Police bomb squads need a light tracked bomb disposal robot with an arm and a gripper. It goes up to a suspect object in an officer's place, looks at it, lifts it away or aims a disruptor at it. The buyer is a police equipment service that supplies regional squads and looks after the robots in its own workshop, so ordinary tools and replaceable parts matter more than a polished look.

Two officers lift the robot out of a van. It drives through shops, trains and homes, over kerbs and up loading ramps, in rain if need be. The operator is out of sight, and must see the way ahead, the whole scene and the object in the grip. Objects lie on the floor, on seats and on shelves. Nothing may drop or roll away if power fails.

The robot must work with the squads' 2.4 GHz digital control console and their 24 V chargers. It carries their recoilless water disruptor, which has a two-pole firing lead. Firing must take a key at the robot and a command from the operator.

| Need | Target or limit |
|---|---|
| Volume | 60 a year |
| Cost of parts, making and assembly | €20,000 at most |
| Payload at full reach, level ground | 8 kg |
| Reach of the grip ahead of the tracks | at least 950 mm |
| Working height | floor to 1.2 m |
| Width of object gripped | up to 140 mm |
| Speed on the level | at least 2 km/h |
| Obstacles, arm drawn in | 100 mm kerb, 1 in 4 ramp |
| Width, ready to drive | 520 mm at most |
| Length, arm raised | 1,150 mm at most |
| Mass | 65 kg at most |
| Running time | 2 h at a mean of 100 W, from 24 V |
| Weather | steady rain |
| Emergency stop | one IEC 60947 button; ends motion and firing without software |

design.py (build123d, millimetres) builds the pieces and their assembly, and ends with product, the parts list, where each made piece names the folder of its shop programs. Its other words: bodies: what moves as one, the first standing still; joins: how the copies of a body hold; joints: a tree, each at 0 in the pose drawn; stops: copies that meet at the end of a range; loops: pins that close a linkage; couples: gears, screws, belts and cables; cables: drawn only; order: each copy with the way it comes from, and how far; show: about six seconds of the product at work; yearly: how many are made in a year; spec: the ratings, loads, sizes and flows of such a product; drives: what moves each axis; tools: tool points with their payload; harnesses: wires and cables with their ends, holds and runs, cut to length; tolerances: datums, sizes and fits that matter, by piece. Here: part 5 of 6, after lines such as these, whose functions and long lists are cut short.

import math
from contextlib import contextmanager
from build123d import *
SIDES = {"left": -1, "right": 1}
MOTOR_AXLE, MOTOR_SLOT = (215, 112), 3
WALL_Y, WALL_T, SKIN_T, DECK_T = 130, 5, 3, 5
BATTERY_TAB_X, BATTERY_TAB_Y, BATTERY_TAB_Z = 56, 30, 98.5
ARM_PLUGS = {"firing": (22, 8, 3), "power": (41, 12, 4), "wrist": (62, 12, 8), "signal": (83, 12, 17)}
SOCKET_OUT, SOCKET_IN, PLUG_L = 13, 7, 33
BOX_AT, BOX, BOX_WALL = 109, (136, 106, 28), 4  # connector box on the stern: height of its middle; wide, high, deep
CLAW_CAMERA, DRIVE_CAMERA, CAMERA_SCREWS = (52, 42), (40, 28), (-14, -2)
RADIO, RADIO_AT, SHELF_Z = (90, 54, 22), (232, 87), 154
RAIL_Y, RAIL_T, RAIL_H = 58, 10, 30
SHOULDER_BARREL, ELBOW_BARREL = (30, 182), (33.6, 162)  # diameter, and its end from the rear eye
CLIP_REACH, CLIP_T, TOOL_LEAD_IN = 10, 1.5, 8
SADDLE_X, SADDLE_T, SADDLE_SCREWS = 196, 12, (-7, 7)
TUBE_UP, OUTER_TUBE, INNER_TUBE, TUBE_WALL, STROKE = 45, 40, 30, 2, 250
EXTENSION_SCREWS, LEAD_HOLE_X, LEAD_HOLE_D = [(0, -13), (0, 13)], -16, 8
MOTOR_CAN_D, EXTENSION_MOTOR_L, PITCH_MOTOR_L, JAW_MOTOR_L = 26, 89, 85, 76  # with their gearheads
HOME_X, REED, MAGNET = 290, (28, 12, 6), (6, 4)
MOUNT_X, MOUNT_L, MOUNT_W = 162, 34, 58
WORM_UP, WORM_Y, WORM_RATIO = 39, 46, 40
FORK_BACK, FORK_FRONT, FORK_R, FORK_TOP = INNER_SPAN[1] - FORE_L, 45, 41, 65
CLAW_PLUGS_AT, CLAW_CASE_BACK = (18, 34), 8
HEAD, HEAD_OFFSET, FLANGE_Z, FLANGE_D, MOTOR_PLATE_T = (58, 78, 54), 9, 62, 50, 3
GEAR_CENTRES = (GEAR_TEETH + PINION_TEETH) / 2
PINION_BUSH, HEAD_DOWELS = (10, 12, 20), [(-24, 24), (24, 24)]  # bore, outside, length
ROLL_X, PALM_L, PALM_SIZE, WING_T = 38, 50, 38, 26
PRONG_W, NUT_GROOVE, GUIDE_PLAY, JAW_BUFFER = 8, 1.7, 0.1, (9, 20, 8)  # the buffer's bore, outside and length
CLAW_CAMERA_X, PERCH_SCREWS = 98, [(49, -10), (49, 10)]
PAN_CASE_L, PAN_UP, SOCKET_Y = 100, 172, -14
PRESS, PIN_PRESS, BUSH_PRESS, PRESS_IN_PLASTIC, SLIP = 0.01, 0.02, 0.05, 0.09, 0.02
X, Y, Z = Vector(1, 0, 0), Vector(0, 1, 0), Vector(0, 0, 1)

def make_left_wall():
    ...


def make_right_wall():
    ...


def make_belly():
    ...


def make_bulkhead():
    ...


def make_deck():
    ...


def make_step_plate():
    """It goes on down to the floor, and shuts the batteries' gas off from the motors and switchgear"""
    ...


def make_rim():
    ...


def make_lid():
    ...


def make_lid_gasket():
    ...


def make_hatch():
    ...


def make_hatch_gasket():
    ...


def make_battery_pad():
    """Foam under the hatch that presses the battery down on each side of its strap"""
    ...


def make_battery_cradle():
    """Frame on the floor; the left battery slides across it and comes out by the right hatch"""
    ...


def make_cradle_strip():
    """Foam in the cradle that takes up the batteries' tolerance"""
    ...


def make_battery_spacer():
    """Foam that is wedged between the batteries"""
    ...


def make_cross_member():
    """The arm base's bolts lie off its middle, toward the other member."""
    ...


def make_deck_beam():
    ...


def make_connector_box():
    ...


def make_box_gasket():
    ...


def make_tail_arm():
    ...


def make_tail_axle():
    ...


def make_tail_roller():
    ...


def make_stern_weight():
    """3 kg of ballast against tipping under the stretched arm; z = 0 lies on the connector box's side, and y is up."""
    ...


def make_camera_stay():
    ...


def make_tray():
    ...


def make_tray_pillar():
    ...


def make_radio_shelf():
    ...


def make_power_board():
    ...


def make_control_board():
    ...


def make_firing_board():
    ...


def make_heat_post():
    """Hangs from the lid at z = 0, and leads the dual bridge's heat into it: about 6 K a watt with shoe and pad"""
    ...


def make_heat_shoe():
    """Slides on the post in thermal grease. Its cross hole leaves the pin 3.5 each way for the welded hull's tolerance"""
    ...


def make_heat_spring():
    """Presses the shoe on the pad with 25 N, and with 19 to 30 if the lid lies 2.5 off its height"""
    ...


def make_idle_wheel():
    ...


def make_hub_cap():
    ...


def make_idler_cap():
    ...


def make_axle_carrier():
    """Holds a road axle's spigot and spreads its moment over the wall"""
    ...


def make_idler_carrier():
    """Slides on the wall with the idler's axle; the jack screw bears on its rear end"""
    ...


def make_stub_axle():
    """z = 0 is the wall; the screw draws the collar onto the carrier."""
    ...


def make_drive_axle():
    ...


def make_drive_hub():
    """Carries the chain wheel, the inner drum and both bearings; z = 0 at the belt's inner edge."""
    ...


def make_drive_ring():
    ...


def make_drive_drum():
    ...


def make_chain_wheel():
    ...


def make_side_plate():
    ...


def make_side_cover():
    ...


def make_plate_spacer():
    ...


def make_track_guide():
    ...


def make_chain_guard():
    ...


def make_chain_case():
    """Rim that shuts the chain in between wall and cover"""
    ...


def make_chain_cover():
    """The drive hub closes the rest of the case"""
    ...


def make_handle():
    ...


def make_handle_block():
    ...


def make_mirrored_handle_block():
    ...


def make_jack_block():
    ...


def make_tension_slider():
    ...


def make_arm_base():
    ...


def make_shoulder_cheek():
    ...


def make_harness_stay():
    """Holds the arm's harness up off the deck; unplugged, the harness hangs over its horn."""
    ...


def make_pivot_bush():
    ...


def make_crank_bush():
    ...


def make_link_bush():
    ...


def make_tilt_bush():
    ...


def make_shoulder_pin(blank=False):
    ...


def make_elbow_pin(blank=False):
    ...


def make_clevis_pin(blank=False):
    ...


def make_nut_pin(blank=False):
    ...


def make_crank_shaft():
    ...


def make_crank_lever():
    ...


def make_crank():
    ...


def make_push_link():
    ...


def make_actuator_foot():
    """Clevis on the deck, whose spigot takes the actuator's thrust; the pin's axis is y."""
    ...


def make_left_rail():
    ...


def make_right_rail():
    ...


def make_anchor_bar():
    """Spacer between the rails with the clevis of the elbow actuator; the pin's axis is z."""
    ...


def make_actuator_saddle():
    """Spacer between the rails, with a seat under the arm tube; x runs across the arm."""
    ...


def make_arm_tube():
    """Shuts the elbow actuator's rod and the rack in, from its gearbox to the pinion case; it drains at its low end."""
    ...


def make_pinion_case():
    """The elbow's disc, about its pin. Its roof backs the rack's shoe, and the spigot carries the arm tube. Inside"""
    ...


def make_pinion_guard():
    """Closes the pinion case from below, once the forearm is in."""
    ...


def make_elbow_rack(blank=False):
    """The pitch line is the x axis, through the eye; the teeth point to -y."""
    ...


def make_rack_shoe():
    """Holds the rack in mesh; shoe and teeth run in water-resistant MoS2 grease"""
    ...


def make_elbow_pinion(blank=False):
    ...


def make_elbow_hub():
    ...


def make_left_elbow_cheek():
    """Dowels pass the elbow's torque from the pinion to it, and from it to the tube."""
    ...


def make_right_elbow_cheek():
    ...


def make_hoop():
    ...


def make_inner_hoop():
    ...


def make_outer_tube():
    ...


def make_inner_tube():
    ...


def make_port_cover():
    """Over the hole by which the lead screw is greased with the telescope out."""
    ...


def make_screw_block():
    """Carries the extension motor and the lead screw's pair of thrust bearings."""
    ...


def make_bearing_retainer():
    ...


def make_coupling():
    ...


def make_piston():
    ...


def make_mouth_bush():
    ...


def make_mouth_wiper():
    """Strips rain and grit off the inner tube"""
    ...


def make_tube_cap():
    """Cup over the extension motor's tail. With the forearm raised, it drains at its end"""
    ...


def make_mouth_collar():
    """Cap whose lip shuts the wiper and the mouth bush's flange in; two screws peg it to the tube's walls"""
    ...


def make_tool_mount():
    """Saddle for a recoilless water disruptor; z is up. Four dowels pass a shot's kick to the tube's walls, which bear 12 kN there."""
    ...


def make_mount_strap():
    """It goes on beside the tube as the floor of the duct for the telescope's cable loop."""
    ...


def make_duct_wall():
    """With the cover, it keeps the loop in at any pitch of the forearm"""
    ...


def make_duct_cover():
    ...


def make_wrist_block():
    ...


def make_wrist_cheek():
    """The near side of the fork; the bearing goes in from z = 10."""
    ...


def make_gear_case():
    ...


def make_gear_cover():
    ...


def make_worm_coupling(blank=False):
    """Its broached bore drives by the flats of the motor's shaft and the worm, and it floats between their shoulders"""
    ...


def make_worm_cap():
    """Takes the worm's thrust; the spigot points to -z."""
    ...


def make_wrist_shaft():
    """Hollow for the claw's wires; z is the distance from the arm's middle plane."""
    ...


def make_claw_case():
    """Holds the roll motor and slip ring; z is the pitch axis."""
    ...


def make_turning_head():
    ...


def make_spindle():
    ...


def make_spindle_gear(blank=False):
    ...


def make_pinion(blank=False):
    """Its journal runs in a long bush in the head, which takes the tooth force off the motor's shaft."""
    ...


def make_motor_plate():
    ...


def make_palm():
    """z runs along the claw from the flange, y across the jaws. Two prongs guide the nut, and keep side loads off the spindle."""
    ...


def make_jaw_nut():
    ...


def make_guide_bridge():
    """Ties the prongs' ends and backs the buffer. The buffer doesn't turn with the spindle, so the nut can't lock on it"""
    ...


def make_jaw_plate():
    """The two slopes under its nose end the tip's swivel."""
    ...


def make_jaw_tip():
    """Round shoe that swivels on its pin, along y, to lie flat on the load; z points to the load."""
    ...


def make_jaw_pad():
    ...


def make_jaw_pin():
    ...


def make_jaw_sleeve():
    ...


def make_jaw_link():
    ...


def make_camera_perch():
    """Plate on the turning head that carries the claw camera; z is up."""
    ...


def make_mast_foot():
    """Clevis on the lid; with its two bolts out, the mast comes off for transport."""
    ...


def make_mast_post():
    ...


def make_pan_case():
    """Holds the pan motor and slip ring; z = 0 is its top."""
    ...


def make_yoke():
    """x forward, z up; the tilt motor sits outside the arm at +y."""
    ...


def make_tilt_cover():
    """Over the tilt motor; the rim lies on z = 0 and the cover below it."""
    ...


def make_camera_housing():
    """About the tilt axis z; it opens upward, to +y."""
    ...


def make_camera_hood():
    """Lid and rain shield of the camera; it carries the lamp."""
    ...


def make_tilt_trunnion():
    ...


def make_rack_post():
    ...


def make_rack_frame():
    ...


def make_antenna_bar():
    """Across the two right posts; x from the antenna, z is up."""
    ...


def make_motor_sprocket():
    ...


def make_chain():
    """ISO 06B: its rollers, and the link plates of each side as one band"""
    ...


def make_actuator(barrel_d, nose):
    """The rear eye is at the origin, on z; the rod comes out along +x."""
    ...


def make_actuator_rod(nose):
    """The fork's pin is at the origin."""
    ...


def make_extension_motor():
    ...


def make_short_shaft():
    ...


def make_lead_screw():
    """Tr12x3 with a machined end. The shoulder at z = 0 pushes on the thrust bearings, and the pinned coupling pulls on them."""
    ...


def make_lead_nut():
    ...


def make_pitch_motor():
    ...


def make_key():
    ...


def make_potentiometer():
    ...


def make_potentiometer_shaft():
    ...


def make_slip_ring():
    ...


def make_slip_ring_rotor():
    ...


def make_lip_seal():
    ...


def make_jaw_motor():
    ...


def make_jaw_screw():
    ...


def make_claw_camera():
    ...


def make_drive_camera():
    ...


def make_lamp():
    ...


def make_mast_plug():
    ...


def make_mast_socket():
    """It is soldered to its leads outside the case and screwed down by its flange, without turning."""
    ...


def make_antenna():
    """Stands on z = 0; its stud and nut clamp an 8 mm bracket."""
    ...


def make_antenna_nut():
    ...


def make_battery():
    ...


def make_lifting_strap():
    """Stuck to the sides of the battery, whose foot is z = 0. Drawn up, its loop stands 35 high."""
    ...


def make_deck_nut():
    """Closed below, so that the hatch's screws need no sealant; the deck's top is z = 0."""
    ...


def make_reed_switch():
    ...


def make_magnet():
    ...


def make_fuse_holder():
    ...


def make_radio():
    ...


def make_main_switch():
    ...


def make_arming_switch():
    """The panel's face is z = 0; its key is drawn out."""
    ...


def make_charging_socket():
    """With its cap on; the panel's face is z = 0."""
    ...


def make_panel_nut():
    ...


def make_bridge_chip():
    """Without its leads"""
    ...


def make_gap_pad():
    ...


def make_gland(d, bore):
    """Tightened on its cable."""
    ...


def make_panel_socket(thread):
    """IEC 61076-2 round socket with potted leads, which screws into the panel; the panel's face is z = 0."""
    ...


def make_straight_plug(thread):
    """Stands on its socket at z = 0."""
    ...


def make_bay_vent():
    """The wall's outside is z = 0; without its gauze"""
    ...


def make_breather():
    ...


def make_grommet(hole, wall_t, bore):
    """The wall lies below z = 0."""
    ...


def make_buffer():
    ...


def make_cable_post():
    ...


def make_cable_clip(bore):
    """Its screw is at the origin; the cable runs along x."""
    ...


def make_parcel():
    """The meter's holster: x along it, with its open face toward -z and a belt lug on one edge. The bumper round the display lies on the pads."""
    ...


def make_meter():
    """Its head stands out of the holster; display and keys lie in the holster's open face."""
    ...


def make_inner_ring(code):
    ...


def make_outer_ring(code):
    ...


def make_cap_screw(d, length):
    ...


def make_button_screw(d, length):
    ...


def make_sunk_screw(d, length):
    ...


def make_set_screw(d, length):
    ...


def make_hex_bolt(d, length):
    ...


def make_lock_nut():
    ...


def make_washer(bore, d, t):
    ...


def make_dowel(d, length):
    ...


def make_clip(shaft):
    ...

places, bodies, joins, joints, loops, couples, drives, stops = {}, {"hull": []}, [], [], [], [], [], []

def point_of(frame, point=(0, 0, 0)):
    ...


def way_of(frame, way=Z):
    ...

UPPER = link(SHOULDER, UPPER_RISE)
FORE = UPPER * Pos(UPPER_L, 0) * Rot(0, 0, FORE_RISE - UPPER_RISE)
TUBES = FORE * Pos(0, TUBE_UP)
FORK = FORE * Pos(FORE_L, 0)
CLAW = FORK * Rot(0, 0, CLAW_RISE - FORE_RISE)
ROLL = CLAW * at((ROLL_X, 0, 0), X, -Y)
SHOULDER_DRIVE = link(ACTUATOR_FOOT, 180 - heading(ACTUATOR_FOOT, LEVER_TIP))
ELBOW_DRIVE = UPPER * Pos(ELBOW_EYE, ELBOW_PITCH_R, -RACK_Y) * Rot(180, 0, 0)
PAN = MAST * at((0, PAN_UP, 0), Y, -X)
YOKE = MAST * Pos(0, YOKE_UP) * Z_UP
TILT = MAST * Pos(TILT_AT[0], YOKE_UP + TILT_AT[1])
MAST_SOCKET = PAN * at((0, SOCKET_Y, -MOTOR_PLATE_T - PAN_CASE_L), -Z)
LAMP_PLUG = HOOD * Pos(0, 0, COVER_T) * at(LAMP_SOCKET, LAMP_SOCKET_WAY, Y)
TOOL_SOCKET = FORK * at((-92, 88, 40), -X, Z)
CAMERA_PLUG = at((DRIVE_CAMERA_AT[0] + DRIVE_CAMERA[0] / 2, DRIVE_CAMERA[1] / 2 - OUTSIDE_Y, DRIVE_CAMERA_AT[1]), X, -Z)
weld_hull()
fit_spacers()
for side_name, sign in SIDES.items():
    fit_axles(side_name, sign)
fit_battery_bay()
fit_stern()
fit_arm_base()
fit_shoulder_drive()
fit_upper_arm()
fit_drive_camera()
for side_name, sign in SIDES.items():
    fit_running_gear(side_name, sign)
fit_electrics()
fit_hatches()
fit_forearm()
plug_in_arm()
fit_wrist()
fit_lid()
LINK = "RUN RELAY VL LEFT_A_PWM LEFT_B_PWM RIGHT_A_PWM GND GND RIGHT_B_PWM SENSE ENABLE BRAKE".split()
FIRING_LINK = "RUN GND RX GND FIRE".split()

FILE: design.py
POWER_SOCKETS = {"battery": ("J1", ["GND", "+24V"]), "left motor": ("J2", ["LEFT_A", "LEFT_B"]), "right motor": ("J3", ["RIGHT_A", "RIGHT_B"]),
                 "left brake": ("J4", ["VB", "BRAKE_LOW"]), "right brake": ("J5", ["VB", "BRAKE_LOW"]), "stop": ("J6", ["VL", None, "RUN"]),
                 "link": ("J7", LINK), "charge": ("J8", ["GND", "CHARGER", "CHARGE"]), "arm supply": ("J9", ["GND", "VA"])}
CONTROL_SOCKETS = {
    "link": ("J1", LINK),
    "arm": ("J2", "ELBOW_A ELBOW_POS EXTEND_A EXTEND_HALL PITCH_A PITCH_POS ROLL_A GND JAW_A GND EXTEND_HOME ROLL_BRAKE "
                  "ELBOW_B +5V EXTEND_B +5V PITCH_B +5V ROLL_B GND JAW_B GND EXTEND_END GND".split()),
    "shoulder": ("J3", [*"SHOULDER_A SHOULDER_B +5V GND SHOULDER_POS".split(), None]),
    "mast": ("J4", "PAN_A MAST_12V TILT_A VIDEO_MAST PAN_B GND TILT_B ZOOM GND PAN_BRAKE".split()),
    "drive camera": ("J5", "DRIVE_12V GND VIDEO_DRIVE GND".split()),
    "radio": ("J6", "+12V GND TX RX VIDEO_CLAW GND VIDEO_DRIVE GND VIDEO_MAST GND".split()),
    "arm supply": ("J8", ["GND", "VA"]),
    "claw camera": ("J9", "CLAW_12V GND VIDEO_CLAW GND".split()),
    "firing": ("J10", FIRING_LINK),
}
FIRING_SOCKETS = {"firing": ("J1", FIRING_LINK), "key": ("J2", ["RUN_FUSED", None, "VF"]), "line": ("J3", ["LINE_A", "LINE_B", None, "SCREEN"])}
# The pins of the control board's arm socket that the poles of each arm plug lead to. The claw camera follows on the signal plug.
ARM_POLES = {"power": (1, 13, 3, 15), "wrist": (5, 17, 7, 19, 9, 21, 12, 24), "signal": (14, 8, 2, 16, 20, 4, 18, 10, 6, 11, 22, 23)}
ARM_NETS = {name: [CONTROL_SOCKETS["arm"][1][pin - 1] for pin in pins] for name, pins in ARM_POLES.items()}
ARM_NETS["signal"] += CONTROL_SOCKETS["claw camera"][1]
ARM_AMPS = {"ELBOW": 3.4, "EXTEND": 2.2, "PITCH": 1.4, "ROLL": 0.35, "JAW": 1}
HEAVY, STOUT, MEDIUM, FINE = "AWG12 silicone", "AWG16 silicone", "AWG22 flex", "AWG26 flex"
COLOURS = {"GND": "black", "+24V": "red", "BATTERY": "red", "CHARGE": "red", "CHARGER": "red", "VA": "red", "VB": "red", "VL": "red", "+12V": "yellow",
           "12V": "yellow", "+5V": "orange", "A": "red", "B": "blue", "POS": "green", "PWM": "grey"}
HULL, EXTENSION_PAIR, CLAW_PAIR = Pos(), (42, 26, 0), (*CLAW_PLUGS_AT, 71.5)
ELBOW_PAIR, PITCH_PAIR, ANGLE_PAIR = (84, 7, -45), (-100, 52, 61), (-42, 14, -10)


def end(on, by, frame, point, out, row=None, **more):
    return {"on": on, "by": by, "at": point_of(frame, point), "out": way_of(frame, out), **({"row": way_of(frame, row)} if row else {}), **more}


def socket(name, board="Control", **more):
    sockets = {"Power": POWER_SOCKETS, "Control": CONTROL_SOCKETS, "Firing": FIRING_SOCKETS}[board]
    return {"board": f"{board} board-1", "ref": sockets[name][0], **more}


def hold(frame, point, along, **by):
    return {**by, "at": point_of(frame, point), "along": way_of(frame, Vector(along).normalized())}


def gland(piece, number, z=10):
    return hold(places[piece][number - 1], (0, 0, z), Z, by=f"{piece}-{number}")


def clip(piece, bore):
    return hold(places[piece][0], (0, CLIP_REACH, bore / 2 + CLIP_T), -X, by=f"{piece}-1")


def mount(number):
    return hold(places["Tie mount"][number - 1], (0, 0, 6.9), X, tie=f"Tie mount-{number}")


def past(frame, *points):
    return [point_of(frame, point) for point in points]


def wire(net, start, finish, size, amps):
    return [net, start, finish, f"{size} {COLOURS.get(net.split('_')[-1], 'white')}", amps]


def fan_out(nets, start, branches):
    """Wires from the pins of one end to others; a branch is end: (amps of its motor or 12 V wires, pins at the start)."""
    found = []
    for finish, (amps, pins) in branches.items():
        branch = [nets[pin - 1] for pin in pins]
        for k, (pin, net) in enumerate(zip(pins, branch), 1):
            load = amps if net[-2:] in ("_A", "_B") or k < 3 else 0.01
            found.append(wire(net, f"{start}.{pin}", f"{finish}.{k}", MEDIUM if load > 2 else FINE, load))
    return found


def arm_wires(plug, poles, finish, pins):
    """From poles of one of the arm's plugs or sockets to pins of another end."""
    found = []
    for pole, pin in zip(poles, pins):
        net = ARM_NETS[plug][pole - 1]
        load = ARM_AMPS[net[:-2]] if net[-2:] in ("_A", "_B") else 0.2 if plug == "wrist" or pole > len(ARM_POLES[plug]) else 0.01
        found.append(wire(net, f"{plug}.{pole}", f"{finish}.{pin}", MEDIUM if load > 2 else FINE, load))
    return found


def arm_socket(name):
    return end(f"{name.title()} socket-1", "lead", places[f"{name.title()} socket"][0], (0, 0, -SOCKET_IN), -Z, X, pitch=0.5, fitted_in_place=True)


def arm_plug(name):
    _, thread, poles = ARM_PLUGS[name]
    return end(f"{name.title()} socket-1", f"M{thread} {poles}", places[f"{name.title()} plug"][0], (0, 0, PLUG_L), Z, drawn=f"{name.title()} plug-1")


def cable(kind, d, start, finish, cores):
    """A core is net, pin at the start, pin at the finish, amps."""
    return {"kind": kind, "d": d, "from": start, "to": finish,
            "cores": [[net, str(first), str(last), COLOURS.get(net.split("_")[-1], "white"), amps] for net, first, last, amps in cores]}


def video(net, start, first, finish, last):
    """first, last: the pins of its core and its screen at each end."""
    return cable("micro coax, 75 ohm, torsion-rated", 1.3, start, finish, zip((net, "GND"), first, last, (0.01, 0.01)))


def firing_line(start, finish):
    """At each plug the screen lies on a pin and all round on the shell; the socket in the step plate bonds it to the hull."""
    cores = [("LINE_A", 1, 1, 0.1), ("LINE_B", 2, 2, 0.1), ("SCREEN", 3, 4 if finish == "line" else 3, 0.01)]
    return cable("2x0.14 screened twisted pair, PTFE flex", 2.2, start, finish, cores)


def sleeved(*via):
    """A run in a sleeve, which keeps its wires together and off the edges that it passes."""
    return {"via": list(via), "cover": "sleeve"}


def through_gland(name, way_in, kind, d, unit, amps, outside, inside, **more):
    """A jacketed cable from a unit, sealed in a gland of the hull; its cores go on to their socket on the control board."""
    cores = [(net, k, k, load) for k, (net, load) in enumerate(zip(CONTROL_SOCKETS[name][1], amps), 1)]
    return {"ends": {"board": socket(name, fitted_in_place=True, **more), "jacket": {**gland(*way_in, -14), "by": "strip"}, "unit": unit},
            "holds": {"gland": gland(*way_in)},
            "runs": [["unit", *outside, "gland", 24, "jacket"], sleeved("jacket", *inside, "board")],
            "cables": [cable(kind, d, "jacket", "unit", cores)],
            "wires": [wire(net, f"board.{k}", f"jacket.{k}", MEDIUM if load > 2 else FINE, load) for net, k, _, load in cores]}


def battery_tab(number, s):
    return end(f"Battery-{number}", "spade 6.3", places["Battery"][number - 1], (BATTERY_TAB_X + 2, s * BATTERY_TAB_Y, BATTERY_TAB_Z), X, Y)


def switch_tab(s):
    return end("Main switch-1", "spade 6.3", places["Main switch"][0], (0, 11 * s, -BOX_WALL - 24), -Z, X)


def fuse_lead(side, s, number):
    return {"name": f"{side.title()} fuse lead", "after": "@right battery",
            "ends": {"battery": battery_tab(number, -s),
                     "fuse": end("Fuse holder-1", "spade 6.3", places["Fuse holder"][0], (0, 17 * s, 10), s * Y, X, after="Fuse holder-1")},
            "runs": [["battery", 125, *past(HULL, (110, 50 * s, 130), (132, 60 * s, 106)), "fuse"]],
            "wires": [wire("LINK", "battery.1", "fuse.1", HEAVY, 20)]}


def track_leads(side, s, number):
    motor, on = places["Track motor"][number - 1], f"Track motor-{number}"
    return [{"name": f"{side.title()} {unit} lead", "after": "Power board-1",
             "ends": {"board": socket(f"{side} {unit}", "Power", keyed="each lead reaches its own socket only"),
                      "unit": end(on, "lead", motor, (x, 0, z), -Z, X)},
             "runs": [{"via": ["unit", length, *past(HULL, (MOTOR_AXLE[0] + x + 8, 34 * s, MOTOR_AXLE[1])), "board"], "cover": "twisted"}],
             "wires": [wire(net, f"board.{k}", f"unit.{k}", size, amps) for k, net in enumerate(POWER_SOCKETS[f"{side} {unit}"][1], 1)]}
            for unit, x, z, length, size, amps in (("motor", 50, -70.5, 80, STOUT, 10), ("brake", 104, -66.5, 80, MEDIUM, 0.3))]


# Rails
#   +24V  two 12 V 12 Ah batteries in series, through the 30 A breaker and the main switch; thrown over, the switch
#         lays them on the charging socket instead, through a 5 A fuse and a diode
#   VL    +24V behind a 3 A fuse and a diode against reversed batteries; from it +12V (2 A) and +5V (1 A)
#   RUN   VL behind the stop button. It holds the relay, lifts the track brakes (VB, 1 A), lets the bridges run and
#         feeds the firing board, so the button ends all four without the processor
#   VM    +24V behind the relay. RUN precharges it through 47 ohms; the processor reads it, closes the relay when it is
#         full, and finds a welded contact by it. Each track and the arm's rail VA have a 15 A self-resetting breaker
#   VF    RUN behind a 3 A fuse and the arming key; from it the isolated 12 V (5 A) of the firing line, and the 5 V of a second
#         processor. That one reads the console's arming and firing codes from the radio for itself: a shot takes both processors
# Loads
#   track motors, 10 A, 20 A peak  VM, two BTN8982 each    motor leads
#   track brakes, 0.3 A            VB, low-side MOSFET     brake leads
#   shoulder actuator, 3.4 A       VA, half a DRV8432      shoulder lead, with its potentiometer
#   elbow actuator, 3.4 A          VA, half a DRV8432      arm harness, with its potentiometer
#   extension 2.2 A, pitch 1.4 A   VA, DRV8871 each        arm harness, with Hall sensor, two end switches and potentiometer
#   claw roll 0.35 A, jaws 1 A     VA, DRV8871 each        arm harness; the jaws through the claw's slip ring
#   pan 0.35 A, tilt 0.2 A         VA, DRV8871 each        mast cable; the tilt through the mast's slip ring
#   roll and pan brakes, 0.2 A     VA, high-side MOSFETs   leads of their own; lifted before the motor starts, at any speed
#   three cameras, lamp            +12V, a polyfuse each   their screened video goes across the control board to the radio
#   radio                          +12V                    radio lead
#   disruptor, 4 A for 45 ms       firing board            its own screened pair in the arm harness, shorted until armed
MAST_NETS = CONTROL_SOCKETS["mast"][1]
HEAD_NETS = [MAST_NETS[pin - 1] for pin in (2, 6, 3, 7, 8)]
harnesses = [
    *[lead for number, (side, s) in enumerate(SIDES.items(), 1) for lead in (fuse_lead(side, s, number), *track_leads(side, s, number))],
    {"name": "Plus lead", "after": "@right battery",
     "ends": {"battery": battery_tab(2, 1), "switch": switch_tab(0)},
     "holds": {"gland": gland("Battery gland", 2), "front": mount(1), "rear": mount(2)},
     "runs": [["battery", 135, *past(HULL, (108, 98, 126), (112, 76, 80)), "gland", 108, *past(HULL, (205, 66, 59)), "front", 68, "rear", 67, "switch"]],
     "wires": [wire("BATTERY", "battery.1", "switch.1", HEAVY, 20)]},
    {"name": "Supply", "after": "@right battery",
     "ends": {"board": socket("battery", "Power"), "battery": battery_tab(1, -1), "switch": switch_tab(1)},
     "holds": {"gland": gland("Battery gland", 1)},
     "runs": [["battery", 135, *past(HULL, (108, -98, 126), (112, -76, 80)), "gland", 150, *past(HULL, (185, -52, 72), (190, -18, 114)), "board"],
              ["board", 170, *past(HULL, (240, 2, 117), (310, 8, 117)), "switch"]],
     "wires": [wire("GND", "board.1", "battery.1", HEAVY, 20), wire("+24V", "board.2", "switch.1", HEAVY, 20)]},
    {"name": "Stop lead", "after": "Power board-1",
     "ends": {"board": socket("stop", "Power"), "button": end("Stop button-1", "lead", places["Stop button"][0], (0, 0, -32), -Z, X)},
     "runs": [{"via": ["button", 75, "board"], "cover": "twisted"}],
     "wires": [wire("VL", "board.1", "button.1", MEDIUM, 0.8), wire("RUN", "board.3", "button.2", MEDIUM, 0.8)]},
    {"name": "Charging leads", "after": "Power board-1",
     "ends": {"board": socket("charge", "Power"), "switch": switch_tab(-1),
              "socket": end("Charging socket-1", "lead", places["Charging socket"][0], (0, 0, -18), -Z, X)},
     "runs": [["socket", 70, "board"], ["board", 51, "switch"]],
     "wires": [wire(net, f"board.{k}", finish, STOUT, 3) for k, (net, finish) in enumerate(zip(POWER_SOCKETS["charge"][1], ("socket.1", "socket.2", "switch.1")), 1)]},
    {"name": "Arm supply", "after": "@control board",
     "ends": {"power": socket("arm supply", "Power", after="Power board-1", keyed="each lead reaches its own socket only"), "control": socket("arm supply")},
     "runs": [{"via": ["power", 165, *past(HULL, (196, 14, 108), (174, -22, 112), (170, -32, 140), (174, -35, 166)), "control"], "cover": "twisted"}],
     "wires": [wire(net, f"power.{k}", f"control.{k}", STOUT, 13) for k, net in enumerate(POWER_SOCKETS["arm supply"][1], 1)]},
    {"name": "Firing link", "after": "@control board",
     "ends": {"control": socket("firing"), "firing": socket("firing", "Firing")},
     "runs": [sleeved("firing", 50, "control")],
     "wires": fan_out(FIRING_LINK, "control", {"firing": (0.2, range(1, 6))})},
    {"name": "Key lead", "after": "@control board",
     "ends": {"board": socket("key", "Firing"), "key": end("Arming switch-1", "lead", places["Arming switch"][0], (0, 0, -24), -Z, X)},
     "runs": [{"via": ["key", 115, *past(HULL, (340, -20, 140), (336, -55, 160)), "board"], "cover": "twisted"}],
     "wires": fan_out(FIRING_SOCKETS["key"][1], "board", {"key": (0.2, (1, 3))})},
    {"name": "Board link", "after": "@control board",
     "ends": {"power": socket("link", "Power", after="Power board-1"), "control": socket("link")},
     "runs": [sleeved("power", 145, *past(HULL, (178, 22, 108), (170, 12, 135), (173, 2, 168)), "control")],
     "wires": [wire(net, f"power.{k}", f"control.{k}", *((MEDIUM, 2) if net in ("VL", "GND") else (FINE, 0.01))) for k, net in enumerate(LINK, 1)]},
    {"name": "Radio lead", "after": "@control board",
     "ends": {"board": socket("radio"), "radio": end("Radio-1", "JST XH 10", places["Radio"][0], (25, -RADIO[1] / 2, 12), -Y, X)},
     "runs": [sleeved("radio", 58, "board")],
     "wires": fan_out(CONTROL_SOCKETS["radio"][1], "board", {"radio": (0.7, range(1, 5))}),
     "cables": [video(CONTROL_SOCKETS["radio"][1][k - 1], "board", (k, k + 1), "radio", (k, k + 1)) for k in (5, 7, 9)]},
    {"name": "Antenna cable", "after": "Antenna nut-1",
     "ends": {"radio": end("Radio-1", "SMA", places["Radio"][0], (RADIO[0] / 2, 0, 10), X, after="@control board"),
              "antenna": end("Antenna-1", "SMA", places["Antenna"][0], (0, 0, -18), -Z, fitted_in_place=True)},
     "holds": {"gland": gland("Gland M12", 1)},
     "runs": [["radio", 145, *past(HULL, (328, 66, 156), (354, 40, 132)), "gland", 210, *past(HULL, (350, 50, 214), (285, 116, 216)), "antenna"]],
     "cables": [{"kind": "double-screened coax, 50 ohm", "d": 3.6, "from": "radio", "to": "antenna"}]},
    {"name": "Drive camera lead", "after": "@right hatch",
     "ends": {"board": socket("drive camera", fitted_in_place=True, keyed="each lead reaches its own socket only"),
              "camera": end("Drive camera-1", "M8 4", CAMERA_PLUG, (24, 0, 20), X, drawn="Yellow plug-1")},
     "holds": {"gland": gland("Gland M12", 2), "wall": hold(HULL, (-135, 2.2 - WALL_Y, 162), X, by="tape", on="Left wall-1")},
     "runs": [["camera", 85, "wall", 302, *past(HULL, (-70, -116, 180), (10, -100, 196)), "gland", 125, "board"]],
     "cables": [cable("4x0.14 PUR camera cable, video pair screened", 3.8, "board", "camera",
                      [(net, k, k, 0.2) for k, net in enumerate(CONTROL_SOCKETS["drive camera"][1], 1)])]},
    {"name": "Shoulder lead", "after": "@right hatch",
     **through_gland("shoulder", ("Wide gland M12", 2), "5x0.34 PUR cable", 5, end("Shoulder actuator-1", "lead", SHOULDER_DRIVE, (27, 25, -43), -Z, X),
                     (3.4, 3.4, 0.01, 0.01, 0.01), [100], [50])},
    {"name": "Arm tail", "after": "@control board",
     "ends": {"board": socket("arm", fitted_in_place=True),
              "video": socket("claw camera", fitted_in_place=True, keyed="each lead reaches its own socket only"),
              **{name: arm_socket(name) for name in ARM_POLES}},
     "holds": {"fork": hold(HULL, (184, 55, 178), (1, -1, 0))},
     "runs": [sleeved("signal", 38, "fork", 51, "board"), sleeved("wrist", 70, "board"), sleeved("power", 60, "board"), sleeved("fork", 72, "video")],
     "wires": [line for name, pins in ARM_POLES.items() for line in arm_wires(name, range(1, len(pins) + 1), "board", pins)]
     + arm_wires("signal", (13, 14), "video", (1, 2)),
     "cables": [video("VIDEO_CLAW", "signal", (15, 16), "video", (3, 4))]},
    {"name": "Firing tail", "after": "@control board",
     "ends": {"firing": arm_socket("firing"), "line": socket("line", "Firing", fitted_in_place=True)},
     "runs": [["firing", 120, *past(HULL, (196, -10, 178), (194, -50, 178)), "line"]],
     "cables": [firing_line("firing", "line")]},
    {"name": "Arm harness", "after": "@claw camera",
     "ends": {**{name: arm_plug(name) for name in ARM_PLUGS},
              **{name: end(f"Reed switch-{k}", "lead", places["Reed switch"][k - 1], (-REED[0] / 2, 0, REED[2] / 2), -X, Y)
                 for k, name in enumerate(("home", "out"), 1)},
              "elbow": end("Elbow actuator-1", "M12 5", ELBOW_DRIVE, ELBOW_PAIR, X, Y, mates="Elbow lead.plug"),
              "extension": end("Outer tube-1", "M8 5", TUBES, EXTENSION_PAIR, X, Z, mates="Extension lead.plug"),
              "pitch": end("Pitch motor-1", "M8 4", FORK, PITCH_PAIR, X, Y, mates="Pitch lead.plug"),
              "angle": end("Wrist block-1", "M5 3", FORK, ANGLE_PAIR, Z, X, mates="Angle lead.plug"),
              "claw": end("Tie mount-3", "M8 6", FORK, CLAW_PAIR, -X, Y, mates="Claw leads.plug"),
              "camera": end("Claw camera-1", "M8 4", CLAW, (CLAW_CAMERA_X - 16, 52, CLAW_CAMERA[1] / 2 + 3), Z, X),
              "tool": end("Tool socket-1", "mould", TOOL_SOCKET, (0, 0, TOOL_LEAD_IN), -Z, X)},
     "holds": {"fork": hold(HULL, (54, 26, 180), (-1, -0.35, 0.1)), "stay": clip("Large cable clip", 8), "post": clip("Small cable clip", 6),
               "deck": hold(SHOULDER_DRIVE, (85, 2, SHOULDER_BARREL[0] / 2 + 4.2), (1, 0.4, 0), tie="Shoulder actuator-1"),
               "root": hold(UPPER, (150, 8, RAIL_Y - 4), X, tie="Right rail-1"),
               "rail": hold(UPPER, (290, 12, RAIL_Y - 4), (1, 0.25, 0), tie="Right rail-1"),
               "tube": hold(TUBES, (122, 8, OUTER_TUBE / 2 + 3.6), X, tie="Outer tube-1"),
               "ahead": hold(TUBES, (265, 15, OUTER_TUBE / 2 + 3.2), X, tie="Outer tube-1"),
               "mouth": hold(TUBES, (362, -14, OUTER_TUBE / 2 + 3), -X, tie="Outer tube-1"),
               "over": hold(FORK, (-42, FORK_TOP + 1.5, 45), X, by="tape", on="Gear case-1")},

     "runs": [*[sleeved(name, length, "fork") for name, length in zip(ARM_PLUGS, (66, 68, 78, 93))],
              {"via": ["fork", 34, "deck", 122, "stay"], "cover": "braid"},
              {"via": ["stay", 345, *past(HULL, (-130, 52, 180), (-205, 48, 172)), "root", 146, *past(UPPER, (SADDLE_X, 19, 50)), "rail",
                       306, *past(FORE, (-33, 58, 42), (30, 77, 38)), "tube", 148, *past(TUBES, (MOUNT_X, 10, 34)), "ahead",
                       160, *past(TUBES, (368, 15, 24), (384, 0, 24)), "mouth"], "cover": "braid"},
              {"via": ["mouth", 420, *past(TUBES, (228, -14, 26), (200, -15, 51), (228, -16, 76), (335, -16, 78)), "post"], "cover": "braid"},
              sleeved("rail", 135, *past(UPPER, (268, 14, 46), (240, 22, 20)), "elbow"),
              sleeved("tube", 84, *past(TUBES, (105, 20, 28), (100, 34, 14), (88, 29, 1)), "extension"),
              sleeved("ahead", 100, *past(TUBES, (240, 23, 8), (256, 20, -22)), "home"),
              sleeved("ahead", 55, "out"),
              sleeved("post", 80, *past(FORK, (-26, 36, 78), (-48, 50, 68)), "pitch"),
              sleeved("post", 100, *past(FORK, (-62, 14, 70), (-52, 8, 38)), "angle"),
              sleeved("post", 45, "claw"),
              sleeved("post", 190, *past(FORK, (10, 20, 112), (60, 42, 100)), "camera"),
              sleeved("post", 90, *past(FORK, (-20, 42, 78), (-22, 68, 58)), "over"),
              {"via": ["over", 64, *past(FORK, (-58, 72, 44), (-76, 85, 42)), "tool"], "cover": "yellow sleeve"}],
     "wires": [line for branch in (
         ("power", (1, 2), "elbow", (1, 2)), ("signal", (1, 2, 3), "elbow", (3, 4, 5)),
         ("power", (3, 4), "extension", (1, 2)), ("signal", (4, 5, 6), "extension", (3, 4, 5)),
         ("wrist", (1, 2), "pitch", (1, 2)), ("signal", (7, 8, 9), "angle", (1, 2, 3)), ("wrist", range(3, 9), "claw", range(1, 7)),
         ("signal", (10, 11), "home", (1, 2)), ("signal", (12, 11), "out", (1, 2)), ("signal", (13, 14), "camera", (1, 2))) for line in arm_wires(*branch)],
     "cables": [video("VIDEO_CLAW", "signal", (15, 16), "camera", (3, 4)), firing_line("firing", "tool")]},
    {"name": "Elbow lead", "after": "@upper arm",
     "ends": {"motor": end("Elbow actuator-1", "lead", ELBOW_DRIVE, (27, 25, -43), -Z, X),
              "plug": end("Elbow actuator-1", "M12 5", ELBOW_DRIVE, ELBOW_PAIR, -X, Y, mates="Arm harness.elbow")},
     "runs": [sleeved("motor", 36, "plug")],
     "wires": fan_out("ELBOW_A ELBOW_B +5V GND ELBOW_POS".split(), "plug", {"motor": (ARM_AMPS["ELBOW"], range(1, 6))})},
    {"name": "Extension lead", "after": "@extension drive",  # its shrink sleeve is adhesive-lined, and the grommet closes on it
     "ends": {"motor": end("Extension motor-1", "lead", TUBES, (LEAD_HOLE_X, MOTOR_CAN_D / 2, 0), Y, X, pitch=0.5),
              "plug": end("Outer tube-1", "M8 5", TUBES, EXTENSION_PAIR, -X, Z, mates="Arm harness.extension", fitted_in_place=True)},
     "holds": {"grommet": {**gland("Tube grommet", 1, -1), "after": "Tube grommet-1"}},
     "runs": [{"via": ["motor", 6, "grommet"], "cover": "shrink"}, sleeved("grommet", 42, "plug")],
     "wires": fan_out("EXTEND_A EXTEND_B +5V GND EXTEND_HALL".split(), "plug", {"motor": (ARM_AMPS["EXTEND"], range(1, 6))})},
    {"name": "Pitch lead", "after": "Pitch motor-1",
     "ends": {"motor": end("Pitch motor-1", "lead", FORK, (FORK_BACK - PITCH_MOTOR_L, WORM_UP + 8, WORM_Y - 5), -X, Z),
              "plug": end("Pitch motor-1", "M8 4", FORK, PITCH_PAIR, -X, Y, mates="Arm harness.pitch")},
     "runs": [sleeved("motor", 45, "plug")],
     "wires": fan_out(["PITCH_A", "PITCH_B"], "plug", {"motor": (ARM_AMPS["PITCH"], (1, 2))})},
    {"name": "Angle lead", "after": "Potentiometer-1",
     "ends": {"sensor": end("Potentiometer-1", "lead", FORK, (0, -13, -67), -Y, X),
              "plug": end("Wrist block-1", "M5 3", FORK, ANGLE_PAIR, -Z, X, mates="Arm harness.angle")},
     "runs": [sleeved("plug", 105, *past(FORK, (-52, 2, -54), (-20, -27, -67)), "sensor")],
     "wires": fan_out(["+5V", "GND", "PITCH_POS"], "plug", {"sensor": (0.01, (1, 2, 3))})},
    {"name": "Claw leads", "after": "@claw roll unit",
     "ends": {"plug": end("Tie mount-3", "M8 6", FORK, CLAW_PAIR, X, Y, mates="Arm harness.claw", fitted_in_place=True),
              "roll": end("Turn motor-1", "lead", CLAW, (-10, 0, 13.5 - GEAR_CENTRES), Z, X),
              "ring": end("Slip ring-1", "lead", CLAW, (ROLL_X - MOTOR_PLATE_T - 18, 0, 0), -X, Y)},
     "holds": {"seal": gland("Wire seal", 1, -2), "fork": hold(CLAW, (0, 0, 3), Z)},
     "runs": [sleeved("plug", 115, *past(FORK, (56, 14, 76), (20, -4, 88)), "seal", 60, "fork"), ["fork", 22, "roll"], ["fork", 19, "ring"]],
     "wires": fan_out(ARM_NETS["wrist"][2:], "plug", {"ring": (ARM_AMPS["JAW"], (3, 4)), "roll": (ARM_AMPS["ROLL"], (1, 2))})
     + [wire("ROLL_BRAKE", "plug.5", "roll.3", FINE, 0.2), wire("GND", "plug.6", "roll.4", FINE, 0.2)]},
    {"name": "Jaw lead", "after": "@claw roll unit",
     "ends": {"ring": end("Slip ring rotor-1", "lead", ROLL, (0, 0, 12), Z, X),
              "motor": end("Jaw motor-1", "solder", places["Jaw motor"][0], (0, 0, -JAW_MOTOR_L), -Z, X)},
     "runs": [["ring", 64, *past(ROLL, (1, 0, 22), (6, 3, 26), (0, 9, 27), (-9, 0, 28), (-2, -9, 27), (2, -4, 26)), "motor"]],
     "wires": fan_out(["JAW_A", "JAW_B"], "ring", {"motor": (1, (1, 2))})},
    {"name": "Mast cable", "after": "Mast plug-1",
     **through_gland("mast", ("Wide gland M12", 1), "10x0.14 PUR camera cable, video pair screened", 5,
                     end("Mast socket-1", "M12 12", places["Mast plug"][0], (38, 0, 25), X, drawn="Mast plug-1"),
                     (0.35, 0.6, 0.2, 0.01, 0.35, 0.8, 0.2, 0.01, 0.01, 0.2), [205, *past(HULL, (295, -18, 246), (360, -24, 220))],
                     [115, *past(HULL, (358, -25, 132), (334, -25, 160), (320, -25, 174))], after="@control board")},
    {"name": "Pan leads", "after": "@camera pan unit",
     "ends": {"socket": end("Mast socket-1", "solder", MAST_SOCKET, (0, 0, -10), -Z, X, pitch=1),
              "motor": end("Turn motor-2", "lead", PAN, (0, GEAR_CENTRES - 13.5, -34), -Y, X),
              "ring": end("Slip ring-2", "lead", PAN, (0, 0, -MOTOR_PLATE_T - 18), -Z, X, pitch=1)},
     "holds": {"fork": hold(PAN, (0, -2, -46), Z)},
     "runs": [sleeved("socket", 100, *past(PAN, (0, SOCKET_Y, -78), (8, 2, -71), (-8, 4, -66), (-6, -14, -60)), "fork"),
              ["fork", 24, "motor"], ["fork", 26, "ring"]],
     "wires": fan_out(MAST_NETS, "socket", {"motor": (0.35, (1, 5)), "ring": (0.6, (2, 6, 3, 7, 8))})
     + [wire("PAN_BRAKE", "socket.10", "motor.3", FINE, 0.2), wire("GND", "socket.6", "motor.4", FINE, 0.2)],
     "cables": [video("VIDEO_MAST", "socket", (4, 9), "ring", (6, 7))]},
    {"name": "Head harness", "after": "Tilt motor-1",
     "ends": {"ring": end("Slip ring rotor-2", "lead", PAN, (0, 0, 12), Z, X, pitch=1),
              "motor": end("Tilt motor-1", "solder", places["Tilt motor"][0], (0, -59, -13), -Y, X),
              "camera": end("Zoom camera-1", "JST GH 5", places["Zoom camera"][0], (-26, -10, 28), -X, Y, fitted_in_place=True)},
     "holds": {"bung": gland("Spindle bung", 1, -4), "fork": hold(YOKE, (13, 0, 12), X), "far": mount(4), "near": mount(5),
               "arm": gland("Grommet", 1, -2), "seal": gland("Wire seal", 2, -2)},
     "runs": [{"via": ["ring", 48, "bung"], "cover": "shrink"}, ["bung", 23, "fork"],
              ["fork", 34, "near", 60, *past(YOKE, (24, 39, 18), (21, 50, 20), (16, 60, 17)), "motor"],
              sleeved("fork", 34, "far", 26, "arm", 105, *past(YOKE, (26, -62, 45), (12, -66, 78)), "seal"),
              sleeved("seal", 105, *past(TILT, (0, 0, 32), (-14, -2, 24), (-36, -6, 22)), "camera")],
     "wires": fan_out(HEAD_NETS, "ring", {"motor": (0.2, (3, 4)), "camera": (0.6, (1, 2, 5))}),
     "cables": [video("VIDEO_MAST", "ring", (6, 7), "camera", (4, 5))]},
    {"name": "Lamp lead", "after": "Lamp plug-1",
     "ends": {"camera": end("Zoom camera-1", "JST GH 2", places["Zoom camera"][0], (-26, 0, 18), -X, Y, fitted_in_place=True, after="@camera"),
              "lamp": end("Lamp-1", "M8 4", LAMP_PLUG, (0, 0, PLUG_L), Z, drawn="Lamp plug-1")},
     "holds": {"grommet": gland("Grommet", 3, -2)},
     "runs": [{"via": ["camera", 17, "grommet", 52, "lamp"], "cover": "yellow sleeve"}],
     "wires": fan_out(["+12V", "GND"], "camera", {"lamp": (0.35, (1, 2))})},
]


def placed(piece, shape):
    return [place * shape for place in places[piece]]


if __name__ == "__main__":
    assembly = Compound(children=[
        *placed("Belly", make_belly()),  # Belly
        *placed("Left wall", make_left_wall()),  # Left wall
        *placed("Right wall", make_right_wall()),  # Right wall
        *placed("Battery cradle", make_battery_cradle()),  # Battery cradle
        *placed("Bulkhead", make_bulkhead()),  # Bulkhead
        *placed("Deck beam", make_deck_beam()),  # Deck beam
        *placed("Deck", make_deck()),  # Deck
        *placed("Step plate", make_step_plate()),  # Step plate
        *placed("Rim", make_rim()),  # Rim
        *placed("Cross member", make_cross_member()),  # Cross member
        *placed("Plate spacer", make_plate_spacer()),  # Plate spacer
        *placed("Axle carrier", make_axle_carrier()),  # Axle carrier
        *placed("Stub axle", make_stub_axle()),  # Stub axle
        *placed("Idler carrier", make_idler_carrier()),  # Idler carrier
        *placed("Tension slider", make_tension_slider()),  # Tension slider
        *placed("Jack block", make_jack_block()),  # Jack block
        *placed("Drive axle", make_drive_axle()),  # Drive axle
        *placed("Box gasket", make_box_gasket()),  # Box gasket
        *placed("Connector box", make_connector_box()),  # Connector box
        *placed("Tail arm", make_tail_arm()),  # Tail arm
        *placed("Tail axle", make_tail_axle()),  # Tail axle
        *placed("Tail roller", make_tail_roller()),  # Tail roller
        *placed("Stern weight", make_stern_weight()),  # Stern weight
        *placed("Arm base", make_arm_base()),  # Arm base
        *placed("Shoulder cheek", make_shoulder_cheek()),  # Shoulder cheek
        *placed("Harness stay", make_harness_stay()),  # Harness stay
        *placed("Crank bush", make_crank_bush()),  # Crank bush
        *placed("Crank shaft", make_crank_shaft()),  # Crank shaft
        *placed("Crank lever", make_crank_lever()),  # Crank lever
        *placed("Crank", make_crank()),  # Crank
        *placed("Anchor bar", make_anchor_bar()),  # Anchor bar
        *placed("Clevis pin", make_clevis_pin()),  # Clevis pin
        *placed("Actuator saddle", make_actuator_saddle()),  # Actuator saddle
        *placed("Elbow rack", make_elbow_rack()),  # Elbow rack
        *placed("Left rail", make_left_rail()),  # Left rail
        *placed("Pivot bush", make_pivot_bush()),  # Pivot bush
        *placed("Right rail", make_right_rail()),  # Right rail
        *placed("Rack shoe", make_rack_shoe()),  # Rack shoe
        *placed("Pinion case", make_pinion_case()),  # Pinion case
        *placed("Pinion guard", make_pinion_guard()),  # Pinion guard
        *placed("Arm tube", make_arm_tube()),  # Arm tube
        *placed("Shoulder pin", make_shoulder_pin()),  # Shoulder pin
        *placed("Push link", make_push_link()),  # Push link
        *placed("Link bush", make_link_bush()),  # Link bush
        *placed("Camera stay", make_camera_stay()),  # Camera stay
        *placed("Idle wheel", make_idle_wheel()),  # Idle wheel
        *placed("Chain case", make_chain_case()),  # Chain case
        *placed("Drive hub", make_drive_hub()),  # Drive hub
        *placed("Chain wheel", make_chain_wheel()),  # Chain wheel
        *placed("Drive ring", make_drive_ring()),  # Drive ring
        *placed("Drive drum", make_drive_drum()),  # Drive drum
        *placed("Chain cover", make_chain_cover()),  # Chain cover
        *placed("Chain guard", make_chain_guard()),  # Chain guard
        *placed("Side plate", make_side_plate()),  # Side plate
        *placed("Track guide", make_track_guide()),  # Track guide
        *placed("Handle", make_handle()),  # Handle
        *placed("Handle block", make_handle_block()),  # Handle block
        *placed("Mirrored handle block", make_mirrored_handle_block()),  # Mirrored handle block
        *placed("Side cover", make_side_cover()),  # Side cover
        *placed("Idler cap", make_idler_cap()),  # Idler cap
        *placed("Hub cap", make_hub_cap()),  # Hub cap
        *placed("Actuator foot", make_actuator_foot()),  # Actuator foot
        *placed("Radio shelf", make_radio_shelf()),  # Radio shelf
        *placed("Firing board", make_firing_board()),  # Firing board
        *placed("Tray pillar", make_tray_pillar()),  # Tray pillar
        *placed("Power board", make_power_board()),  # Power board
        *placed("Cradle strip", make_cradle_strip()),  # Cradle strip
        *placed("Battery spacer", make_battery_spacer()),  # Battery spacer
        *placed("Tray", make_tray()),  # Tray
        *placed("Control board", make_control_board()),  # Control board
        *placed("Hatch gasket", make_hatch_gasket()),  # Hatch gasket
        *placed("Hatch", make_hatch()),  # Hatch
        *placed("Battery pad", make_battery_pad()),  # Battery pad
        *placed("Outer tube", make_outer_tube()),  # Outer tube
        *placed("Screw block", make_screw_block()),  # Screw block
        *placed("Coupling", make_coupling()),  # Coupling
        *placed("Bearing retainer", make_bearing_retainer()),  # Bearing retainer
        *placed("Left elbow cheek", make_left_elbow_cheek()),  # Left elbow cheek
        *placed("Elbow pinion", make_elbow_pinion()),  # Elbow pinion
        *placed("Hoop", make_hoop()),  # Hoop
        *placed("Inner hoop", make_inner_hoop()),  # Inner hoop
        *placed("Right elbow cheek", make_right_elbow_cheek()),  # Right elbow cheek
        *placed("Elbow hub", make_elbow_hub()),  # Elbow hub
        *placed("Tool mount", make_tool_mount()),  # Tool mount
        *placed("Mount strap", make_mount_strap()),  # Mount strap
        *placed("Duct wall", make_duct_wall()),  # Duct wall
        *placed("Port cover", make_port_cover()),  # Port cover
        *placed("Elbow pin", make_elbow_pin()),  # Elbow pin
        *placed("Inner tube", make_inner_tube()),  # Inner tube
        *placed("Piston", make_piston()),  # Piston
        *placed("Mouth bush", make_mouth_bush()),  # Mouth bush
        *placed("Mouth wiper", make_mouth_wiper()),  # Mouth wiper
        *placed("Tube cap", make_tube_cap()),  # Tube cap
        *placed("Mouth collar", make_mouth_collar()),  # Mouth collar
        *placed("Wrist block", make_wrist_block()),  # Wrist block
        *placed("Gear case", make_gear_case()),  # Gear case
        *placed("Claw case", make_claw_case()),  # Claw case
        *placed("Wrist cheek", make_wrist_cheek()),  # Wrist cheek
        *placed("Wrist shaft", make_wrist_shaft()),  # Wrist shaft
        *placed("Worm coupling", make_worm_coupling()),  # Worm coupling
        *placed("Worm cap", make_worm_cap()),  # Worm cap
        *placed("Gear cover", make_gear_cover()),  # Gear cover
        *placed("Turning head", make_turning_head()),  # Turning head
        *placed("Spindle", make_spindle()),  # Spindle
        *placed("Spindle gear", make_spindle_gear()),  # Spindle gear
        *placed("Motor plate", make_motor_plate()),  # Motor plate
        *placed("Pinion", make_pinion()),  # Pinion
        *placed("Palm", make_palm()),  # Palm
        *placed("Jaw nut", make_jaw_nut()),  # Jaw nut
        *placed("Guide bridge", make_guide_bridge()),  # Guide bridge
        *placed("Jaw link", make_jaw_link()),  # Jaw link
        *placed("Nut pin", make_nut_pin()),  # Nut pin
        *placed("Jaw pin", make_jaw_pin()),  # Jaw pin
        *placed("Jaw sleeve", make_jaw_sleeve()),  # Jaw sleeve
        *placed("Jaw plate", make_jaw_plate()),  # Jaw plate
        *placed("Jaw tip", make_jaw_tip()),  # Jaw tip
        *placed("Jaw pad", make_jaw_pad()),  # Jaw pad
        *placed("Camera perch", make_camera_perch()),  # Camera perch
        *placed("Duct cover", make_duct_cover()),  # Duct cover
        *placed("Lid gasket", make_lid_gasket()),  # Lid gasket
        *placed("Lid", make_lid()),  # Lid
        *placed("Heat post", make_heat_post()),  # Heat post
        *placed("Heat shoe", make_heat_shoe()),  # Heat shoe
        *placed("Heat spring", make_heat_spring()),  # Heat spring
        *placed("Mast foot", make_mast_foot()),  # Mast foot
        *placed("Rack post", make_rack_post()),  # Rack post
        *placed("Mast post", make_mast_post()),  # Mast post
        *placed("Pan case", make_pan_case()),  # Pan case
        *placed("Yoke", make_yoke()),  # Yoke
        *placed("Tilt bush", make_tilt_bush()),  # Tilt bush
        *placed("Camera housing", make_camera_housing()),  # Camera housing
        *placed("Tilt trunnion", make_tilt_trunnion()),  # Tilt trunnion
        *placed("Camera hood", make_camera_hood()),  # Camera hood
        *placed("Tilt cover", make_tilt_cover()),  # Tilt cover
        *placed("Rack frame", make_rack_frame()),  # Rack frame
        *placed("Antenna bar", make_antenna_bar()),  # Antenna bar
        *placed("Elbow actuator", make_actuator(*ELBOW_BARREL)),  # Elbow actuator
        *placed("Elbow actuator rod", make_actuator_rod(ELBOW_BARREL[1])),  # Elbow actuator rod
        *placed("Shoulder actuator", make_actuator(*SHOULDER_BARREL)),  # Shoulder actuator
        *placed("Shoulder actuator rod", make_actuator_rod(SHOULDER_BARREL[1])),  # Shoulder actuator rod
        *placed("Antenna", make_antenna()),  # Antenna
        *placed("Antenna nut", make_antenna_nut()),  # Antenna nut
        *placed("Arming switch", make_arming_switch()),  # Arming switch
        *placed("Battery", make_battery()),  # Battery
        *placed("Battery gland", make_gland(12, 4.6)),  # Battery gland
        *placed("Bay vent", make_bay_vent()),  # Bay vent
        *placed("Breather", make_breather()),  # Breather
        *placed("Bridge chip", make_bridge_chip()),  # Bridge chip
        *placed("Bright screw M3x5", make_button_screw(3, 5)),  # Bright screw M3x5
        *placed("Bright screw M3x8", make_button_screw(3, 8)),  # Bright screw M3x8
        *placed("Bright screw M4x8", make_button_screw(4, 8)),  # Bright screw M4x8
        *placed("Bright screw M5x16", make_button_screw(5, 16)),  # Bright screw M5x16
        *placed("Bright screw M5x8", make_button_screw(5, 8)),  # Bright screw M5x8
        *placed("Bright screw M6x55", make_button_screw(6, 55)),  # Bright screw M6x55
        *placed("Bright screw M8x12", make_button_screw(8, 12)),  # Bright screw M8x12
        *placed("Bright screw M8x16", make_button_screw(8, 16)),  # Bright screw M8x16
        *placed("Buffer", make_buffer()),  # Buffer
        *placed("Button screw M3x10", make_button_screw(3, 10)),  # Button screw M3x10
        *placed("Button screw M3x16", make_button_screw(3, 16)),  # Button screw M3x16
        *placed("Button screw M3x20", make_button_screw(3, 20)),  # Button screw M3x20
        *placed("Button screw M3x30", make_button_screw(3, 30)),  # Button screw M3x30
        *placed("Button screw M3x35", make_button_screw(3, 35)),  # Button screw M3x35
        *placed("Button screw M3x5", make_button_screw(3, 5)),  # Button screw M3x5
        *placed("Button screw M3x6", make_button_screw(3, 6)),  # Button screw M3x6
        *placed("Button screw M3x8", make_button_screw(3, 8)),  # Button screw M3x8
        *placed("Button screw M4x10", make_button_screw(4, 10)),  # Button screw M4x10
        *placed("Button screw M4x12", make_button_screw(4, 12)),  # Button screw M4x12
        *placed("Button screw M4x16", make_button_screw(4, 16)),  # Button screw M4x16
        *placed("Button screw M4x20", make_button_screw(4, 20)),  # Button screw M4x20
        *placed("Button screw M4x25", make_button_screw(4, 25)),  # Button screw M4x25
        *placed("Button screw M4x6", make_button_screw(4, 6)),  # Button screw M4x6
        *placed("Button screw M4x8", make_button_screw(4, 8)),  # Button screw M4x8
        *placed("Button screw M5x10", make_button_screw(5, 10)),  # Button screw M5x10
        *placed("Button screw M5x12", make_button_screw(5, 12)),  # Button screw M5x12
        *placed("Button screw M5x16", make_button_screw(5, 16)),  # Button screw M5x16
        *placed("Button screw M5x20", make_button_screw(5, 20)),  # Button screw M5x20
        *placed("Button screw M5x30", make_button_screw(5, 30)),  # Button screw M5x30
        *placed("Button screw M5x35", make_button_screw(5, 35)),  # Button screw M5x35
        *placed("Button screw M5x55", make_button_screw(5, 55)),  # Button screw M5x55
        *placed("Button screw M6x12", make_button_screw(6, 12)),  # Button screw M6x12
        *placed("Button screw M6x16", make_button_screw(6, 16)),  # Button screw M6x16
        *placed("Button screw M6x20", make_button_screw(6, 20)),  # Button screw M6x20
        *placed("Button screw M6x25", make_button_screw(6, 25)),  # Button screw M6x25
        *placed("Button screw M8x12", make_button_screw(8, 12)),  # Button screw M8x12
        *placed("Button screw M8x16", make_button_screw(8, 16)),  # Button screw M8x16
        *placed("Button screw M8x20", make_button_screw(8, 20)),  # Button screw M8x20
        *placed("Cable post", make_cable_post()),  # Cable post
        *placed("Cap screw M3x12", make_cap_screw(3, 12)),  # Cap screw M3x12
        *placed("Cap screw M3x40", make_cap_screw(3, 40)),  # Cap screw M3x40
        *placed("Cap screw M3x8", make_cap_screw(3, 8)),  # Cap screw M3x8
        *placed("Cap screw M4x20", make_cap_screw(4, 20)),  # Cap screw M4x20
        *placed("Cap screw M4x60", make_cap_screw(4, 60)),  # Cap screw M4x60
        *placed("Cap screw M5x14", make_cap_screw(5, 14)),  # Cap screw M5x14
        *placed("Cap screw M5x16", make_cap_screw(5, 16)),  # Cap screw M5x16
        *placed("Cap screw M6x10", make_cap_screw(6, 10)),  # Cap screw M6x10
        *placed("Cap screw M6x20", make_cap_screw(6, 20)),  # Cap screw M6x20
        *placed("Cap screw M6x40", make_cap_screw(6, 40)),  # Cap screw M6x40
        *placed("Cap screw M8x16", make_cap_screw(8, 16)),  # Cap screw M8x16
        *placed("Cap screw M8x20", make_cap_screw(8, 20)),  # Cap screw M8x20
        *placed("Cap screw M8x30", make_cap_screw(8, 30)),  # Cap screw M8x30
        *placed("Chain", make_chain()),  # Chain
        *placed("Charging socket", make_charging_socket()),  # Charging socket
        *placed("Claw camera", make_claw_camera()),  # Claw camera
        *placed("Clip 10", make_clip(10)),  # Clip 10
        *placed("Clip 12", make_clip(12)),  # Clip 12
        *placed("Clip 6", make_clip(6)),  # Clip 6
        *placed("Dark sunk screw M6x16", make_sunk_screw(6, 16)),  # Dark sunk screw M6x16
        *placed("Dark sunk screw M4x10", make_sunk_screw(4, 10)),  # Dark sunk screw M4x10
        *placed("Dark sunk screw M8x25", make_sunk_screw(8, 25)),  # Dark sunk screw M8x25
        *placed("Deck nut", make_deck_nut()),  # Deck nut
        *placed("Dowel 3x14", make_dowel(3, 14)),  # Dowel 3x14
        *placed("Dowel 3x20", make_dowel(3, 20)),  # Dowel 3x20
        *placed("Dowel 3x30", make_dowel(3, 30)),  # Dowel 3x30
        *placed("Dowel 4x10", make_dowel(4, 10)),  # Dowel 4x10
        *placed("Dowel 4x12", make_dowel(4, 12)),  # Dowel 4x12
        *placed("Dowel 5x30", make_dowel(5, 30)),  # Dowel 5x30
        *placed("Dowel 5x35", make_dowel(5, 35)),  # Dowel 5x35
        *placed("Dowel 6x12", make_dowel(6, 12)),  # Dowel 6x12
        *placed("Dowel 8x10", make_dowel(8, 10)),  # Dowel 8x10
        *placed("Drive camera", make_drive_camera()),  # Drive camera
        *placed("Extension motor", make_extension_motor()),  # Extension motor
        *placed("Extension motor shaft", make_short_shaft()),  # Extension motor shaft
        *placed("Firing plug", make_straight_plug(8)),  # Firing plug
        *placed("Firing socket", make_panel_socket(8)),  # Firing socket
        *placed("Fuse holder", make_fuse_holder()),  # Fuse holder
        *placed("Gap pad", make_gap_pad()),  # Gap pad
        *placed("Gland M12", make_gland(12, 4)),  # Gland M12
        *placed("Grommet", make_grommet(8, 4, 4)),  # Grommet
        *placed("Hex bolt M8x65", make_hex_bolt(8, 65)),  # Hex bolt M8x65
        *placed("Inner ring 6001", make_inner_ring("6001")),  # Inner ring 6001
        *placed("Inner ring 6002", make_inner_ring("6002")),  # Inner ring 6002
        *placed("Inner ring 6804", make_inner_ring("6804")),  # Inner ring 6804
        *placed("Inner ring 6806", make_inner_ring("6806")),  # Inner ring 6806
        *placed("Inner ring 6901", make_inner_ring("6901")),  # Inner ring 6901
        *placed("Inner ring 708", make_inner_ring("708")),  # Inner ring 708
        *placed("Inner ring 7198", make_inner_ring("7198")),  # Inner ring 7198
        *placed("Jaw buffer", make_washer(*JAW_BUFFER)),  # Jaw buffer
        *placed("Jaw motor", make_jaw_motor()),  # Jaw motor
        *placed("Jaw screw", make_jaw_screw()),  # Jaw screw
        *placed("Key", make_key()),  # Key
        *placed("Lamp", make_lamp()),  # Lamp
        *placed("Lamp plug", make_straight_plug(8)),  # Lamp plug
        *placed("Large cable clip", make_cable_clip(8)),  # Large cable clip
        *placed("Large washer", make_washer(9, 28, 3)),  # Large washer
        *placed("Lead nut", make_lead_nut()),  # Lead nut
        *placed("Lead screw", make_lead_screw()),  # Lead screw
        *placed("Lifting strap", make_lifting_strap()),  # Lifting strap
        *placed("Lip seal", make_lip_seal()),  # Lip seal
        *placed("Lock nut", make_lock_nut()),  # Lock nut
        *placed("Magnet", make_magnet()),  # Magnet
        *placed("Main switch", make_main_switch()),  # Main switch
        *placed("Mast plug", make_mast_plug()),  # Mast plug

        *placed("Mast socket", make_mast_socket()),  # Mast socket
        *placed("Motor sprocket", make_motor_sprocket()),  # Motor sprocket
        *placed("Outer ring 6001", make_outer_ring("6001")),  # Outer ring 6001
        *placed("Outer ring 6002", make_outer_ring("6002")),  # Outer ring 6002
        *placed("Outer ring 6804", make_outer_ring("6804")),  # Outer ring 6804
        *placed("Outer ring 6806", make_outer_ring("6806")),  # Outer ring 6806
        *placed("Outer ring 6901", make_outer_ring("6901")),  # Outer ring 6901
        *placed("Outer ring 708", make_outer_ring("708")),  # Outer ring 708
        *placed("Outer ring 7198", make_outer_ring("7198")),  # Outer ring 7198
        *placed("Panel nut", make_panel_nut()),  # Panel nut
        *placed("Parcel", make_parcel()),  # Parcel
        *placed("Meter", make_meter()),  # Meter
        *placed("Pinion bush", make_washer(PINION_BUSH[0], PINION_BUSH[1] + BUSH_PRESS, PINION_BUSH[2])),  # Pinion bush
        *placed("Pitch motor", make_pitch_motor()),  # Pitch motor
        *placed("Pitch motor shaft", make_short_shaft()),  # Pitch motor shaft
        *placed("Potentiometer", make_potentiometer()),  # Potentiometer
        *placed("Potentiometer shaft", make_potentiometer_shaft()),  # Potentiometer shaft
        *placed("Power plug", make_straight_plug(12)),  # Power plug
        *placed("Power socket", make_panel_socket(12)),  # Power socket
        *placed("Radio", make_radio()),  # Radio
        *placed("Reed switch", make_reed_switch()),  # Reed switch
        *placed("Roller washer", make_washer(5.3, 15, 1.2)),  # Roller washer
        *placed("Set screw M3x4", make_set_screw(3, 4)),  # Set screw M3x4
        *placed("Set screw M4x5", make_set_screw(4, 5)),  # Set screw M4x5
        *placed("Set screw M4x6", make_set_screw(4, 6)),  # Set screw M4x6
        *placed("Set screw M4x8", make_set_screw(4, 8)),  # Set screw M4x8
        *placed("Set screw M5x16", make_set_screw(5, 16)),  # Set screw M5x16
        *placed("Signal plug", make_straight_plug(12)),  # Signal plug
        *placed("Signal socket", make_panel_socket(12)),  # Signal socket
        *placed("Slip ring", make_slip_ring()),  # Slip ring
        *placed("Slip ring rotor", make_slip_ring_rotor()),  # Slip ring rotor
        *placed("Small cable clip", make_cable_clip(6)),  # Small cable clip
